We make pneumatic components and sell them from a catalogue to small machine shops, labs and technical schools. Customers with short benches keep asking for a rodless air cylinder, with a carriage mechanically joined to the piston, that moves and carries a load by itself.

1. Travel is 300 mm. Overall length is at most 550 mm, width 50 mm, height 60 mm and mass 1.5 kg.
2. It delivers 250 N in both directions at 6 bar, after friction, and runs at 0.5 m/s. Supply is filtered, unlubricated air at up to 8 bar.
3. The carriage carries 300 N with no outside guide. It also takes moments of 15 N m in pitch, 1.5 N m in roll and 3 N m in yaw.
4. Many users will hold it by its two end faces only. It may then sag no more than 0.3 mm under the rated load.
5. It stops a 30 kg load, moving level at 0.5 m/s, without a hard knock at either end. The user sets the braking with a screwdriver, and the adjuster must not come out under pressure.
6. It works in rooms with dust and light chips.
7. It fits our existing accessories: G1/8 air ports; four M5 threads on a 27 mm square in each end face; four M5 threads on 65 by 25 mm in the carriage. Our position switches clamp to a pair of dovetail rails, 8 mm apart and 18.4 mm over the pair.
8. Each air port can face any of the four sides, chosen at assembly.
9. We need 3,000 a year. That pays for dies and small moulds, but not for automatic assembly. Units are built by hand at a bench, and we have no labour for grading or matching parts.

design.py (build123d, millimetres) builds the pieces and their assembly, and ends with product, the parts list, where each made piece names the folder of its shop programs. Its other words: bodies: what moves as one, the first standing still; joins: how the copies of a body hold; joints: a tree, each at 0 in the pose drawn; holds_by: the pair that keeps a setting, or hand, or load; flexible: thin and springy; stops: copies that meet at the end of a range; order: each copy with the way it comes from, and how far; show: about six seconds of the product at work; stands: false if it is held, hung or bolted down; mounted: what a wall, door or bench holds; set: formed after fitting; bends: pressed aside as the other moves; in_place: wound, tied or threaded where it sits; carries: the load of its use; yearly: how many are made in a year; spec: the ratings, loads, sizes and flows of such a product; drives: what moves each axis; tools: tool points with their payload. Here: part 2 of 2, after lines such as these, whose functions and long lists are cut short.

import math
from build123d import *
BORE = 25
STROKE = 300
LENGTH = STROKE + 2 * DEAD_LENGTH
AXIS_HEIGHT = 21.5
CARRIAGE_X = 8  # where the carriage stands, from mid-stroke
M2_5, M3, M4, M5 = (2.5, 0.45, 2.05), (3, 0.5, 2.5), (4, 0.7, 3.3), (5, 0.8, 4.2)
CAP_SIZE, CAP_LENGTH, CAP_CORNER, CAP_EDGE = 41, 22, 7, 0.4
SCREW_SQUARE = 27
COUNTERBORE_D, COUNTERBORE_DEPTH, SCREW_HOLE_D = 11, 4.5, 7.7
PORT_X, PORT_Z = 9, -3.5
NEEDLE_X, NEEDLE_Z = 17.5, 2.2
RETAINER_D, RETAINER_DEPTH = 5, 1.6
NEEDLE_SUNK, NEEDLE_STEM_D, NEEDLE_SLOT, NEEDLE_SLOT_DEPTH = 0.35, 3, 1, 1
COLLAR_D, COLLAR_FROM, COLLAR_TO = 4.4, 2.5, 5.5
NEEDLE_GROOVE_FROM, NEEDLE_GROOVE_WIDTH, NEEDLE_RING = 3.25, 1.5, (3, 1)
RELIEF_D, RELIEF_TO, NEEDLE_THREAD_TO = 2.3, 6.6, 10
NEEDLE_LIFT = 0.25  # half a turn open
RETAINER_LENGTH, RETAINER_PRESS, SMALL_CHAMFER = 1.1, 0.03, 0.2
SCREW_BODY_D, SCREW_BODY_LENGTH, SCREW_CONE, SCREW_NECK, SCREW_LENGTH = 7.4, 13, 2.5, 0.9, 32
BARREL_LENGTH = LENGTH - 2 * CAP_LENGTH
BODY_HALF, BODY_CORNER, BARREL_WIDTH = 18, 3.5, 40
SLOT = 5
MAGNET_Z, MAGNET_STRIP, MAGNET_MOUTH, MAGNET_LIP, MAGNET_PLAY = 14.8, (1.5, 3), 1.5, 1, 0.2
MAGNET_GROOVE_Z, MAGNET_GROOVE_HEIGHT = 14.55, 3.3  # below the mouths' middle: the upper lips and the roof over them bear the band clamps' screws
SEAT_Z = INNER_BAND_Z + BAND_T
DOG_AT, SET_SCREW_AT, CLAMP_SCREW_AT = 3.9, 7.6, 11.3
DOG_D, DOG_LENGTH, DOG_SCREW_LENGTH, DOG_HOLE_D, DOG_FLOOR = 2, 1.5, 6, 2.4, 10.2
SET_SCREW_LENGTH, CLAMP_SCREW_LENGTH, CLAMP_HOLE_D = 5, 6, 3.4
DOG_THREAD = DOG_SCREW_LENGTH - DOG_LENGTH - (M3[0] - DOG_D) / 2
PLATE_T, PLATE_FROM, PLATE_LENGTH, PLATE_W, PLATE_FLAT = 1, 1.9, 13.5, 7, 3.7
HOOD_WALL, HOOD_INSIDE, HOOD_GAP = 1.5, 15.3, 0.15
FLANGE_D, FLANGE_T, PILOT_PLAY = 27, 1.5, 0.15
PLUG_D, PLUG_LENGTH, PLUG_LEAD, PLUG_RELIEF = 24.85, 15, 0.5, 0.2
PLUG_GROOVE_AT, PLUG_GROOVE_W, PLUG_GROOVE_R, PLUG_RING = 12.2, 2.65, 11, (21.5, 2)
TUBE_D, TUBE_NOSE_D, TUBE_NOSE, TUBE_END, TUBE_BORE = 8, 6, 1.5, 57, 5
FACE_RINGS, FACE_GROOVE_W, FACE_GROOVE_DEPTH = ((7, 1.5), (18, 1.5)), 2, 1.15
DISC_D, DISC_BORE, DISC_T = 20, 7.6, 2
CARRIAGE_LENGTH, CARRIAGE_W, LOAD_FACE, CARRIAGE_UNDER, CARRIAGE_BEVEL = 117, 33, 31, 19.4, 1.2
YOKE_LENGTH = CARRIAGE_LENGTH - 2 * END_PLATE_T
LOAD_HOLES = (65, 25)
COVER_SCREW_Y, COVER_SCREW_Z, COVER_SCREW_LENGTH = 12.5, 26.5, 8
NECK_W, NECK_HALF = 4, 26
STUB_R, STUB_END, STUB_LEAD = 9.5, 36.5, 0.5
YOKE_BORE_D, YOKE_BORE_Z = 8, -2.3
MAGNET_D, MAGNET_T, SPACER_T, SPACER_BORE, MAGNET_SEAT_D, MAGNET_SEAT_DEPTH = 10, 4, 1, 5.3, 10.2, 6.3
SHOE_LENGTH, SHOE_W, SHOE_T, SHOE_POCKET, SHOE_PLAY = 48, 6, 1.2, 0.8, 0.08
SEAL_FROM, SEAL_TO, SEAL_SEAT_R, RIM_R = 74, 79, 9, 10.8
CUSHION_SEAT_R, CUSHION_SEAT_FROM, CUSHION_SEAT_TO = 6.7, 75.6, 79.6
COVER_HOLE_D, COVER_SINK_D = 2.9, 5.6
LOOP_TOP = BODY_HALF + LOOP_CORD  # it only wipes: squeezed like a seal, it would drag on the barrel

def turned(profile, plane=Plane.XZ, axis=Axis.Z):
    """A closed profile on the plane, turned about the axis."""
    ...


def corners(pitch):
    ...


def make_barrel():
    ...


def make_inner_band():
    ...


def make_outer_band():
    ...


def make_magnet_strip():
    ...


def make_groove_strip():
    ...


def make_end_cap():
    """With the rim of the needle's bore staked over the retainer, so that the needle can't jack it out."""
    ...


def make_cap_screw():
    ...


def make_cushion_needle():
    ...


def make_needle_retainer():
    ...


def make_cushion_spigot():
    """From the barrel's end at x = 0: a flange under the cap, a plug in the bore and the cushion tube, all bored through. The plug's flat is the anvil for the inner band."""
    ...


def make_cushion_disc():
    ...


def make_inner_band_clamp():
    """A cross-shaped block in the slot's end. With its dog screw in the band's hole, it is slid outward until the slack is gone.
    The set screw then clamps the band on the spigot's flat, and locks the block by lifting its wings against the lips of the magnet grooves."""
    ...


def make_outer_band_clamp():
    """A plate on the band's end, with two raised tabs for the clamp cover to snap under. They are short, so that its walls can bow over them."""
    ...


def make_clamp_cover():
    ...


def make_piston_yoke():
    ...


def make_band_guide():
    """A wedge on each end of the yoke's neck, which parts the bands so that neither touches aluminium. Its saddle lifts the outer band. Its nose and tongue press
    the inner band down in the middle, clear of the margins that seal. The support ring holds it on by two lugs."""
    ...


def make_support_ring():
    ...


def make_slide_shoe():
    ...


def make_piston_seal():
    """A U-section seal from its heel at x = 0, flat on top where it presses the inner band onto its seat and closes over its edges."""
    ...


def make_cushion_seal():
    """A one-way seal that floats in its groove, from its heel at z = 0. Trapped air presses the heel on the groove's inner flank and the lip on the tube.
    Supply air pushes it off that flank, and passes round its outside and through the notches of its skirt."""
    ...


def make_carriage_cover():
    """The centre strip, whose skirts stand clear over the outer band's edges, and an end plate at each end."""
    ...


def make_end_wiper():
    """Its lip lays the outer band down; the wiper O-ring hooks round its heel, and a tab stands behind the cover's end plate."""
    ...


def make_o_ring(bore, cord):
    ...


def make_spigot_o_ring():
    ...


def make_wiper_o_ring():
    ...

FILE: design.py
def socket_screw(outline, top, key, depth):
    with BuildPart() as screw:
        add(turned(outline))
        with BuildSketch(Plane.XY.offset(top)):
            RegularPolygon(key / 2, 6, major_radius=False)
        extrude(amount=-depth, mode=Mode.SUBTRACT)
    return screw.part


def screw_tip(d, length):
    return [(d / 2, -length + 0.12 * d), (0.38 * d, -length), (0, -length)]


def make_clamp_screw():  # ISO 7380-2; its flange reaches past the slot, so that it clamps over solid metal
    head = [(0, 1.65), (1.4, 1.65), (2.1, 1.25), (2.6, 0.7), (3.45, 0.7), (3.45, 0)]
    return socket_screw([*head, (M3[0] / 2, 0), *screw_tip(M3[0], CLAMP_SCREW_LENGTH)], 1.65, 2, 1.1)


def make_band_dog_screw():  # ISO 4028
    shoulder = DOG_LENGTH - DOG_SCREW_LENGTH
    return socket_screw([(0, 0), (M3[0] / 2, 0), (M3[0] / 2, -DOG_THREAD), (DOG_D / 2, shoulder), (DOG_D / 2, -DOG_SCREW_LENGTH), (0, -DOG_SCREW_LENGTH)], 0, 1.5, 2)


def make_band_set_screw():  # ISO 4026
    return socket_screw([(0, 0), (M3[0] / 2, 0), *screw_tip(M3[0], SET_SCREW_LENGTH)], 0, 1.5, 2)


def make_cover_screw():  # ISO 10642
    return socket_screw([(0, 0), (COVER_SINK_D / 2, 0), (M2_5[0] / 2, (M2_5[0] - COVER_SINK_D) / 2), *screw_tip(M2_5[0], COVER_SCREW_LENGTH)], 0, 1.5, 1.1)


def slug(d, length, edge=0, bore=0):
    with BuildPart() as part:
        Cylinder(d / 2, length, align=(Align.CENTER, Align.CENTER, Align.MIN))
        if edge:
            chamfer(part.edges().filter_by(GeomType.CIRCLE), edge)
        if bore:
            Hole(bore / 2)
    return part.part


def make_sensor_magnet():
    return slug(MAGNET_D, MAGNET_T, SMALL_CHAMFER)


def make_magnet_spacer():  # ISO 7089
    return slug(MAGNET_D, SPACER_T, bore=SPACER_BORE)


# ---------------------------------------------------------------- places

CENTRE = Location((0, 0, AXIS_HEIGHT))
HALF_TURN = Location((0, 0, 0), (0, 0, 180))
Z_TO_X = Location(Plane.YZ)
CARRIAGE = CENTRE * Location((CARRIAGE_X, 0, 0))
PISTON_ENDS = [CARRIAGE * HALF_TURN, CARRIAGE]
BARREL_ENDS = [CENTRE * turn * Location((-BARREL_LENGTH / 2, 0, 0)) for turn in (Location(), HALF_TURN)]
CAPS = [CENTRE * Location((0, 0, 0), (0, turn, 0)) * Location((-LENGTH / 2, 0, 0)) for turn in (0, 180)]  # both ports face the front
NEEDLE_MOUTHS = [cap * Location((NEEDLE_X, -CAP_SIZE / 2, NEEDLE_Z), (90, 0, 0)) for cap in CAPS]
MAGNET_FROM = STUB_END - MAGNET_SEAT_DEPTH


def at(x=0, y=0, z=0):
    return Location((x, y, z))


if __name__ == "__main__":
    end_cap, cap_screw, spigot, disc = make_end_cap(), make_cap_screw(), make_cushion_spigot(), make_cushion_disc()
    needle, retainer, needle_ring = make_cushion_needle(), make_needle_retainer(), make_o_ring(*NEEDLE_RING)
    spigot_ring, small_ring, large_ring = make_spigot_o_ring(), make_o_ring(*FACE_RINGS[0]), make_o_ring(*FACE_RINGS[1])
    magnet_strip, inner_clamp, outer_clamp, hood = make_magnet_strip(), make_inner_band_clamp(), make_outer_band_clamp(), make_clamp_cover()
    dog_screw, set_screw, clamp_screw, cover_screw = make_band_dog_screw(), make_band_set_screw(), make_clamp_screw(), make_cover_screw()
    support_ring, shoe, piston_seal, cushion_seal = make_support_ring(), make_slide_shoe(), make_piston_seal(), make_cushion_seal()
    spacer, wiper, band_guide = make_magnet_spacer(), make_end_wiper(), make_band_guide()
    face_ring = at(-FLANGE_T + FACE_GROOVE_DEPTH / 2) * Z_TO_X
    assembly = Compound(children=[
        CENTRE * make_barrel(),  # Barrel-1
        CARRIAGE * make_inner_band(),  # Inner band-1
        CARRIAGE * make_outer_band(),  # Outer band-1
        CENTRE * make_groove_strip(),  # Groove strip-1
        *[CENTRE * at(0, side * (SLOT / 2 + MAGNET_LIP + (MAGNET_STRIP[0] + MAGNET_PLAY) / 2), MAGNET_GROOVE_Z) * magnet_strip for side in (-1, 1)],  # Magnet strip
        *[cap * end_cap for cap in CAPS],  # End cap
        *[cap * Location((COUNTERBORE_DEPTH, y, z), (0, -90, 0)) * cap_screw for cap in CAPS for y, z in corners(SCREW_SQUARE)],  # Cap screw
        *[mouth * at(z=-NEEDLE_SUNK) * needle for mouth in NEEDLE_MOUTHS],  # Cushion needle
        *[mouth * at(z=-NEEDLE_SUNK - NEEDLE_GROOVE_FROM - NEEDLE_GROOVE_WIDTH / 2) * needle_ring for mouth in NEEDLE_MOUTHS],  # Needle O-ring
        *[mouth * at(z=-RETAINER_DEPTH) * retainer for mouth in NEEDLE_MOUTHS],  # Needle retainer
        *[end * spigot for end in BARREL_ENDS],  # Cushion spigot
        *[end * at(PLUG_LENGTH) * Z_TO_X * disc for end in BARREL_ENDS],  # Cushion disc
        *[end * at(PLUG_GROOVE_AT) * Z_TO_X * spigot_ring for end in BARREL_ENDS],  # Spigot O-ring
        *[end * face_ring * small_ring for end in BARREL_ENDS],  # Small cap O-ring
        *[end * face_ring * large_ring for end in BARREL_ENDS],  # Large cap O-ring
        *[end * inner_clamp for end in BARREL_ENDS],  # Inner band clamp
        *[end * at(DOG_AT, 0, DOG_FLOOR + DOG_SCREW_LENGTH) * dog_screw for end in BARREL_ENDS],  # Band dog screw
        *[end * at(SET_SCREW_AT, 0, SEAT_Z + SET_SCREW_LENGTH) * set_screw for end in BARREL_ENDS],  # Band set screw
        *[end * at(z=BODY_HALF) * outer_clamp for end in BARREL_ENDS],  # Outer band clamp
        *[end * at(CLAMP_SCREW_AT, 0, BODY_HALF + PLATE_T) * clamp_screw for end in BARREL_ENDS],  # Clamp screw
        *[end * at(HOOD_GAP, 0, BODY_HALF) * hood for end in BARREL_ENDS],  # Clamp cover
        CARRIAGE * make_piston_yoke(),  # Piston yoke-1
        *[end * band_guide for end in PISTON_ENDS],  # Band guide
        *[end * support_ring for end in PISTON_ENDS],  # Support ring
        *[end * at(SEAL_FROM) * piston_seal for end in PISTON_ENDS],  # Piston seal
        *[end * at(CUSHION_SEAT_FROM) * Z_TO_X * cushion_seal for end in PISTON_ENDS],  # Cushion seal
        *[end * Location((0, NECK_W / 2 - SHOE_POCKET, MAGNET_Z), (-90, 0, 0)) * shoe for end in PISTON_ENDS],  # Slide shoe
        *[CARRIAGE * at(MAGNET_FROM + x, 0, YOKE_BORE_Z) * Z_TO_X * spacer for x in (0, SPACER_T + MAGNET_T)],  # Magnet spacer
        CARRIAGE * at(MAGNET_FROM + SPACER_T, 0, YOKE_BORE_Z) * Z_TO_X * make_sensor_magnet(),  # Sensor magnet-1
        CARRIAGE * make_carriage_cover(),  # Carriage cover-1
        *[end * Location((CARRIAGE_LENGTH / 2, y, COVER_SCREW_Z), (0, 90, 0)) * cover_screw for end in PISTON_ENDS for y in (-COVER_SCREW_Y, COVER_SCREW_Y)],  # Cover screw
        *[end * wiper for end in PISTON_ENDS],  # End wiper
        CARRIAGE * at(z=(BODY_HALF + LOOP_TOP) / 2) * make_wiper_o_ring(),  # Wiper O-ring-1
    ])


def copies(name, count=2, first=1):
    return [f"{name}-{n}" for n in range(first, first + count)]


def put(names, way, travel):
    return {"put": names if isinstance(names, list) else [names], "from": list(way), "travel": travel}


def point(place):
    return [round(v, 3) for v in place.position]


UP, DOWN, FRONT, BACK, LEFT, RIGHT = (0, 0, 1), (0, 0, -1), (0, -1, 0), (0, 1, 0), (-1, 0, 0), (1, 0, 0)
ENDS = ((1, LEFT, RIGHT), (2, RIGHT, LEFT))  # copy number, outward, inward
TRAVEL = [-STROKE / 2 - CARRIAGE_X, STROKE / 2 - CARRIAGE_X]
NEEDLE_TURNS = [-360 * NEEDLE_LIFT / M3[1], round(360 * (NEEDLE_SUNK + COLLAR_FROM - RETAINER_DEPTH) / M3[1])]
PORTS = [point(cap * at(PORT_X, -CAP_SIZE / 2 + 3, PORT_Z)) for cap in CAPS]
LOAD_POINT = [CARRIAGE_X, 0, AXIS_HEIGHT + LOAD_FACE]
MOVING = ["Piston yoke-1", *copies("Band guide"), *copies("Support ring"), *copies("Piston seal"), *copies("Cushion seal"), *copies("Slide shoe"), *copies("Magnet spacer"), "Sensor magnet-1",
          "Carriage cover-1", *copies("Cover screw", 4), *copies("End wiper"), "Wiper O-ring-1"]

product = {
    "name": "Rodless pneumatic cylinder, 25 mm bore, 300 mm stroke",
    "yearly": 3000,
    "pieces": {
        "Barrel": {"folder": "barrel", "material": "aluminium 6063-T6", "finish": "aluminium"},
        "Inner band": {"folder": "inner_band", "material": "stainless steel 420", "finish": "stainless steel", "flexible": True},
        "Outer band": {"folder": "outer_band", "material": "stainless steel 420", "finish": "stainless steel", "flexible": True},
        "Groove strip": {"folder": "groove_strip", "material": "TPE", "finish": "#f2ac0c plastic", "flexible": True},
        "Magnet strip": {"bought": "flexible magnet strip 3 x 1.5, rubber-bonded ferrite", "material": "ferrite", "finish": "#3a3230 plastic", "grams": 7.7},
        "End cap": {"folder": "end_cap", "material": "aluminium 6063-T6", "finish": "black paint", "inside": "aluminium", "set": True},
        "Cap screw": {"folder": "cap_screw", "material": "bolt steel 23MnB4", "finish": "zinc steel",
                      "threads": [{"male": True, "d": M5[0], "pitch": M5[1], "from": [0, 0, -SCREW_BODY_LENGTH - SCREW_CONE - SCREW_NECK], "to": [0, 0, -SCREW_LENGTH]}]},
        "Cushion needle": {"folder": "cushion_needle", "material": "brass C360", "finish": "nickel",
                           "threads": [{"male": True, "d": M3[0], "pitch": M3[1], "from": [0, 0, -RELIEF_TO], "to": [0, 0, -NEEDLE_THREAD_TO]}]},
        "Needle O-ring": {"bought": "ORING 3x1", "material": "rubber NBR"},
        "Needle retainer": {"folder": "needle_retainer", "material": "stainless steel 303", "finish": "stainless steel"},
        "Cushion spigot": {"folder": "cushion_spigot", "material": "aluminium 6061-T6", "finish": "aluminium"},
        "Cushion disc": {"folder": "cushion_disc", "material": "rubber NBR", "finish": "black rubber"},
        "Spigot O-ring": {"bought": "O-ring 21.5 x 2, NBR 70", "material": "rubber NBR", "finish": "black rubber", "grams": 0.3},
        "Small cap O-ring": {"bought": "ORING 7x1.5", "material": "rubber NBR"},
        "Large cap O-ring": {"bought": "ORING 18x1.5", "material": "rubber NBR"},
        "Inner band clamp": {"folder": "inner_band_clamp", "material": "free-cutting steel 11SMnPb30", "finish": "zinc steel"},
        "Band dog screw": {"bought": "dog-point socket set screw M3 x 6, ISO 4028", "material": "steel", "finish": "blackened steel", "grams": 0.2,
                           "threads": [{"male": True, "d": M3[0], "pitch": M3[1], "from": [0, 0, 0], "to": [0, 0, -DOG_THREAD]}]},
        "Band set screw": {"bought": "ISO4026 M3x5"},
        "Outer band clamp": {"folder": "outer_band_clamp", "material": "steel DC01", "finish": "zinc steel"},
        "Clamp screw": {"bought": "flanged button head socket screw M3 x 6, ISO 7380-2", "material": "steel", "finish": "zinc steel", "grams": 0.6,
                        "threads": [{"male": True, "d": M3[0], "pitch": M3[1], "from": [0, 0, 0], "to": [0, 0, -CLAMP_SCREW_LENGTH]}]},
        "Clamp cover": {"folder": "clamp_cover", "material": "PP", "finish": "black plastic"},
        "Piston yoke": {"folder": "piston_yoke", "material": "aluminium 6063-T6", "finish": "aluminium"},
        "Band guide": {"folder": "band_guide", "material": "acetal (POM)", "finish": "white plastic"},
        "Support ring": {"folder": "support_ring", "material": "acetal (POM)", "finish": "white plastic"},
        "Piston seal": {"folder": "piston_seal", "material": "rubber NBR", "finish": "black rubber"},
        "Cushion seal": {"folder": "cushion_seal", "material": "rubber NBR", "finish": "black rubber"},
        "Slide shoe": {"folder": "slide_shoe", "material": "acetal (POM)", "finish": "white plastic"},
        "Magnet spacer": {"bought": "ISO7089 M5"},
        "Sensor magnet": {"bought": "MAGNET 10x4"},
        "Carriage cover": {"folder": "carriage_cover", "material": "PA6-GF30", "finish": "#4e4c50 plastic"},
        "Cover screw": {"bought": "ISO10642 M2.5x8", "finish": "blackened steel"},
        "End wiper": {"folder": "end_wiper", "material": "acetal (POM)", "finish": "#dcdcd8 plastic"},
        "Wiper O-ring": {"bought": "O-ring 82.27 x 1.78 (AS568-042), NBR 70", "material": "rubber NBR", "finish": "black rubber", "grams": 0.8},
    },
    "bodies": {"barrel": ["Barrel-1"], "carriage": MOVING, **{f"needle {n}": [f"Cushion needle-{n}", f"Needle O-ring-{n}"] for n in (1, 2)}},
    "joins": [  # the rings' hooks can't part in use: the yoke's stubs keep the rings in line, and the bore holds the arms shut
        ["Groove strip-1", "Barrel-1", "snap"],
        ["Support ring-1", "Support ring-2", "snap"],
        *[join for n in (1, 2) for join in (
            [f"Needle retainer-{n}", f"End cap-{n}", "press"],
            [f"End cap-{n}", f"Needle retainer-{n}", "stake"],
            [f"Cushion disc-{n}", f"Cushion spigot-{n}", "press"],
            [f"Clamp cover-{n}", f"Outer band clamp-{n}", "snap"])],
    ],
    "joints": [
        {"name": "stroke", "type": "slide", "on": "barrel", "moves": "carriage", "at": point(CARRIAGE), "axis": RIGHT, "range": TRAVEL},
        *[{"name": f"cushion {n}", "type": "screw", "on": "barrel", "moves": f"needle {n}", "at": point(mouth), "axis": FRONT, "pitch": M3[1], "range": NEEDLE_TURNS,
           "holds_by": [f"Needle O-ring-{n}", f"End cap-{n}"]} for n, mouth in enumerate(NEEDLE_MOUTHS, 1)],
    ],
    "stops": [
        *[{"joint": "stroke", "at": end, "between": [f"Support ring-{n}", f"Cushion disc-{n}"]} for n, end in enumerate(TRAVEL, 1)],
        *[{"joint": f"cushion {n}", "at": end, "between": [f"Cushion needle-{n}", f"{stop}-{n}"]} for n in (1, 2) for end, stop in zip(NEEDLE_TURNS, ("End cap", "Needle retainer"))],
    ],
    "bends": [
        *[["Inner band-1", other] for other in ("Piston yoke-1", *copies("Band guide"), *copies("Support ring"), *copies("Piston seal"))],
        *[["Outer band-1", other] for other in ("Piston yoke-1", *copies("Band guide"), "Carriage cover-1", *copies("End wiper"), "Wiper O-ring-1")],
    ],
    # Air is the only supply: 250 N at 6 bar and 333 N at 8 bar, after friction. Valves and switches belong to the user's machine.
    "drives": [{"joint": "stroke", "by": ["Barrel-1", "Piston yoke-1"], "rated": 250, "peak": 333, "speed": 500, "brake": False}],
    # 30 kg is the guide's rating, carried level. Each cushion takes an estimated 4.4 J; that load carries 3.75 J at full speed.
    "tools": [{"on": "Piston yoke-1", "at": LOAD_POINT, "payload_kg": 30}],
    "carries": [{"on": ["Piston yoke-1"], "newtons": 300}],
    "stands": False,
    "mounted": copies("Cap screw", 8),  # the user's brackets bolt into their heads
    # Cap, band and cover screws go in with medium threadlocker, the band's set screws at 0.4 N m; bore, slot walls, seals and bands are greased.
    "order": [
        {"put": ["Barrel-1"]},
        put(copies("Magnet strip"), RIGHT, BARREL_LENGTH),
        {"group": "piston", "steps": [
            {"put": ["Piston yoke-1"]},
            *[put(f"Band guide-{n}", out, 45) for n, out, _ in ENDS],
            put("Carriage cover-1", UP, 20),
            *[put(copies("Cover screw", 2, 2 * n - 1), out, 12) for n, out, _ in ENDS],
            # The carriage lies on its back: the wipers drop into the cover, and the O-ring is laid round them in open grooves.
            put(copies("End wiper"), DOWN, 40),
            put("Wiper O-ring-1", DOWN, 40),
            {"put": ["Outer band-1"], "in_place": "threaded"},
            put("Magnet spacer-1", RIGHT, 30), put("Sensor magnet-1", RIGHT, 30), put("Magnet spacer-2", RIGHT, 30),
            put("Slide shoe-1", FRONT, 20), put("Slide shoe-2", BACK, 20),
            {"put": ["Inner band-1"], "in_place": "threaded"},
            *[step for n, out, _ in ENDS for step in (
                {"group": f"ring {n}", "steps": [{"put": [f"Support ring-{n}"]}, put(f"Cushion seal-{n}", out, 10), put(f"Piston seal-{n}", out, 12)]},
                {"put": [f"@ring {n}"], "path": [[65 * out[0], 0, 0], [0, 0, -30]]})]]},
        put("@piston", RIGHT, BARREL_LENGTH + 5),
        *[step for n, out, inward in ENDS for step in (
            put(f"Inner band clamp-{n}", out, 20),
            {"group": f"spigot {n}", "steps": [
                {"put": [f"Cushion spigot-{n}"]}, put(f"Spigot O-ring-{n}", inward, TUBE_END - 7), put(f"Cushion disc-{n}", inward, TUBE_END - 12), put([f"Small cap O-ring-{n}", f"Large cap O-ring-{n}"], out, 5)]},
            put(f"@spigot {n}", out, TUBE_END + 3),
            # The band's hole is seen through the clamp's tapped hole. One end is clamped, the piston is run across, and the slack is drawn out at the other.
            put(f"Band dog screw-{n}", UP, 12),
            put(f"Band set screw-{n}", UP, 12),
            {"group": f"needle {n}", "steps": [{"put": [f"Cushion needle-{n}"]}, put(f"Needle O-ring-{n}", FRONT, 8)]},
            {"group": f"cap {n}", "steps": [{"put": [f"End cap-{n}"]}, put(f"@needle {n}", FRONT, 20), put(f"Needle retainer-{n}", FRONT, 5)]},
            put(f"@cap {n}", out, 10),
            put(copies("Cap screw", 4, 4 * n - 3), out, 40))],
        put(copies("Outer band clamp"), UP, 10),
        put(copies("Clamp screw"), UP, 12),
        put(copies("Clamp cover"), UP, 12),
        put("Groove strip-1", FRONT, 8),
    ],
    "show": [{"move": {"stroke": TRAVEL[1]}, "seconds": 1.3}, {"move": {"stroke": TRAVEL[0]}, "seconds": 2}, {"move": {"stroke": TRAVEL[1]}, "seconds": 1.5}, {"move": {"stroke": 0}, "seconds": 1.2}],
    "spec": {
        "size": [LENGTH, CAP_SIZE, AXIS_HEIGHT + LOAD_FACE],
        "grams": 1450,
        "mates": [["End cap-1", "G1/8"], ["End cap-2", "G1/8"], ["Piston yoke-1", "M5"], ["Cap screw-1", "M5"]],
        "work": [{"drive": "stroke", "by": "fluid", "out": "stroke", "travel": STROKE, "newtons": 250, "rated": 290}],
        # Working pressure; the guide's 15 N m of pitch; its 1.5 N m of roll with 3 N m of yaw.
        "loads": [{"in": "Barrel-1", "bar": 8}, {"on": "Piston yoke-1", "newtons": 300, "way": [0, 0, -1], "at": point(CARRIAGE * at(50, LOAD_HOLES[1] / 2, LOAD_FACE))},
                  {"on": "Piston yoke-1", "newtons": 55, "way": list(BACK), "at": point(CARRIAGE * at(YOKE_LENGTH / 2, -LOAD_HOLES[1] / 2, LOAD_FACE))}],
        "flows": [
            *[{"of": "air", "bar": 6, "in": port, "out": point(end * at(TUBE_END + 10)), "bore": 4} for port, end in zip(PORTS, BARREL_ENDS)],
            # At the end of the stroke the trapped air leaves only past the needle.
            *[{"of": "air", "bar": 6, "in": point(end * at(PLUG_LENGTH + DISC_T / 2, 0, -(BORE + DISC_D) / 4)), "out": port,
               "open": {"stroke": stop, f"cushion {n}": NEEDLE_TURNS[1]}, "shut": {"stroke": stop, f"cushion {n}": NEEDLE_TURNS[0]}}
              for n, port, end, stop in zip((1, 2), PORTS, BARREL_ENDS, TRAVEL)]],
    },
}
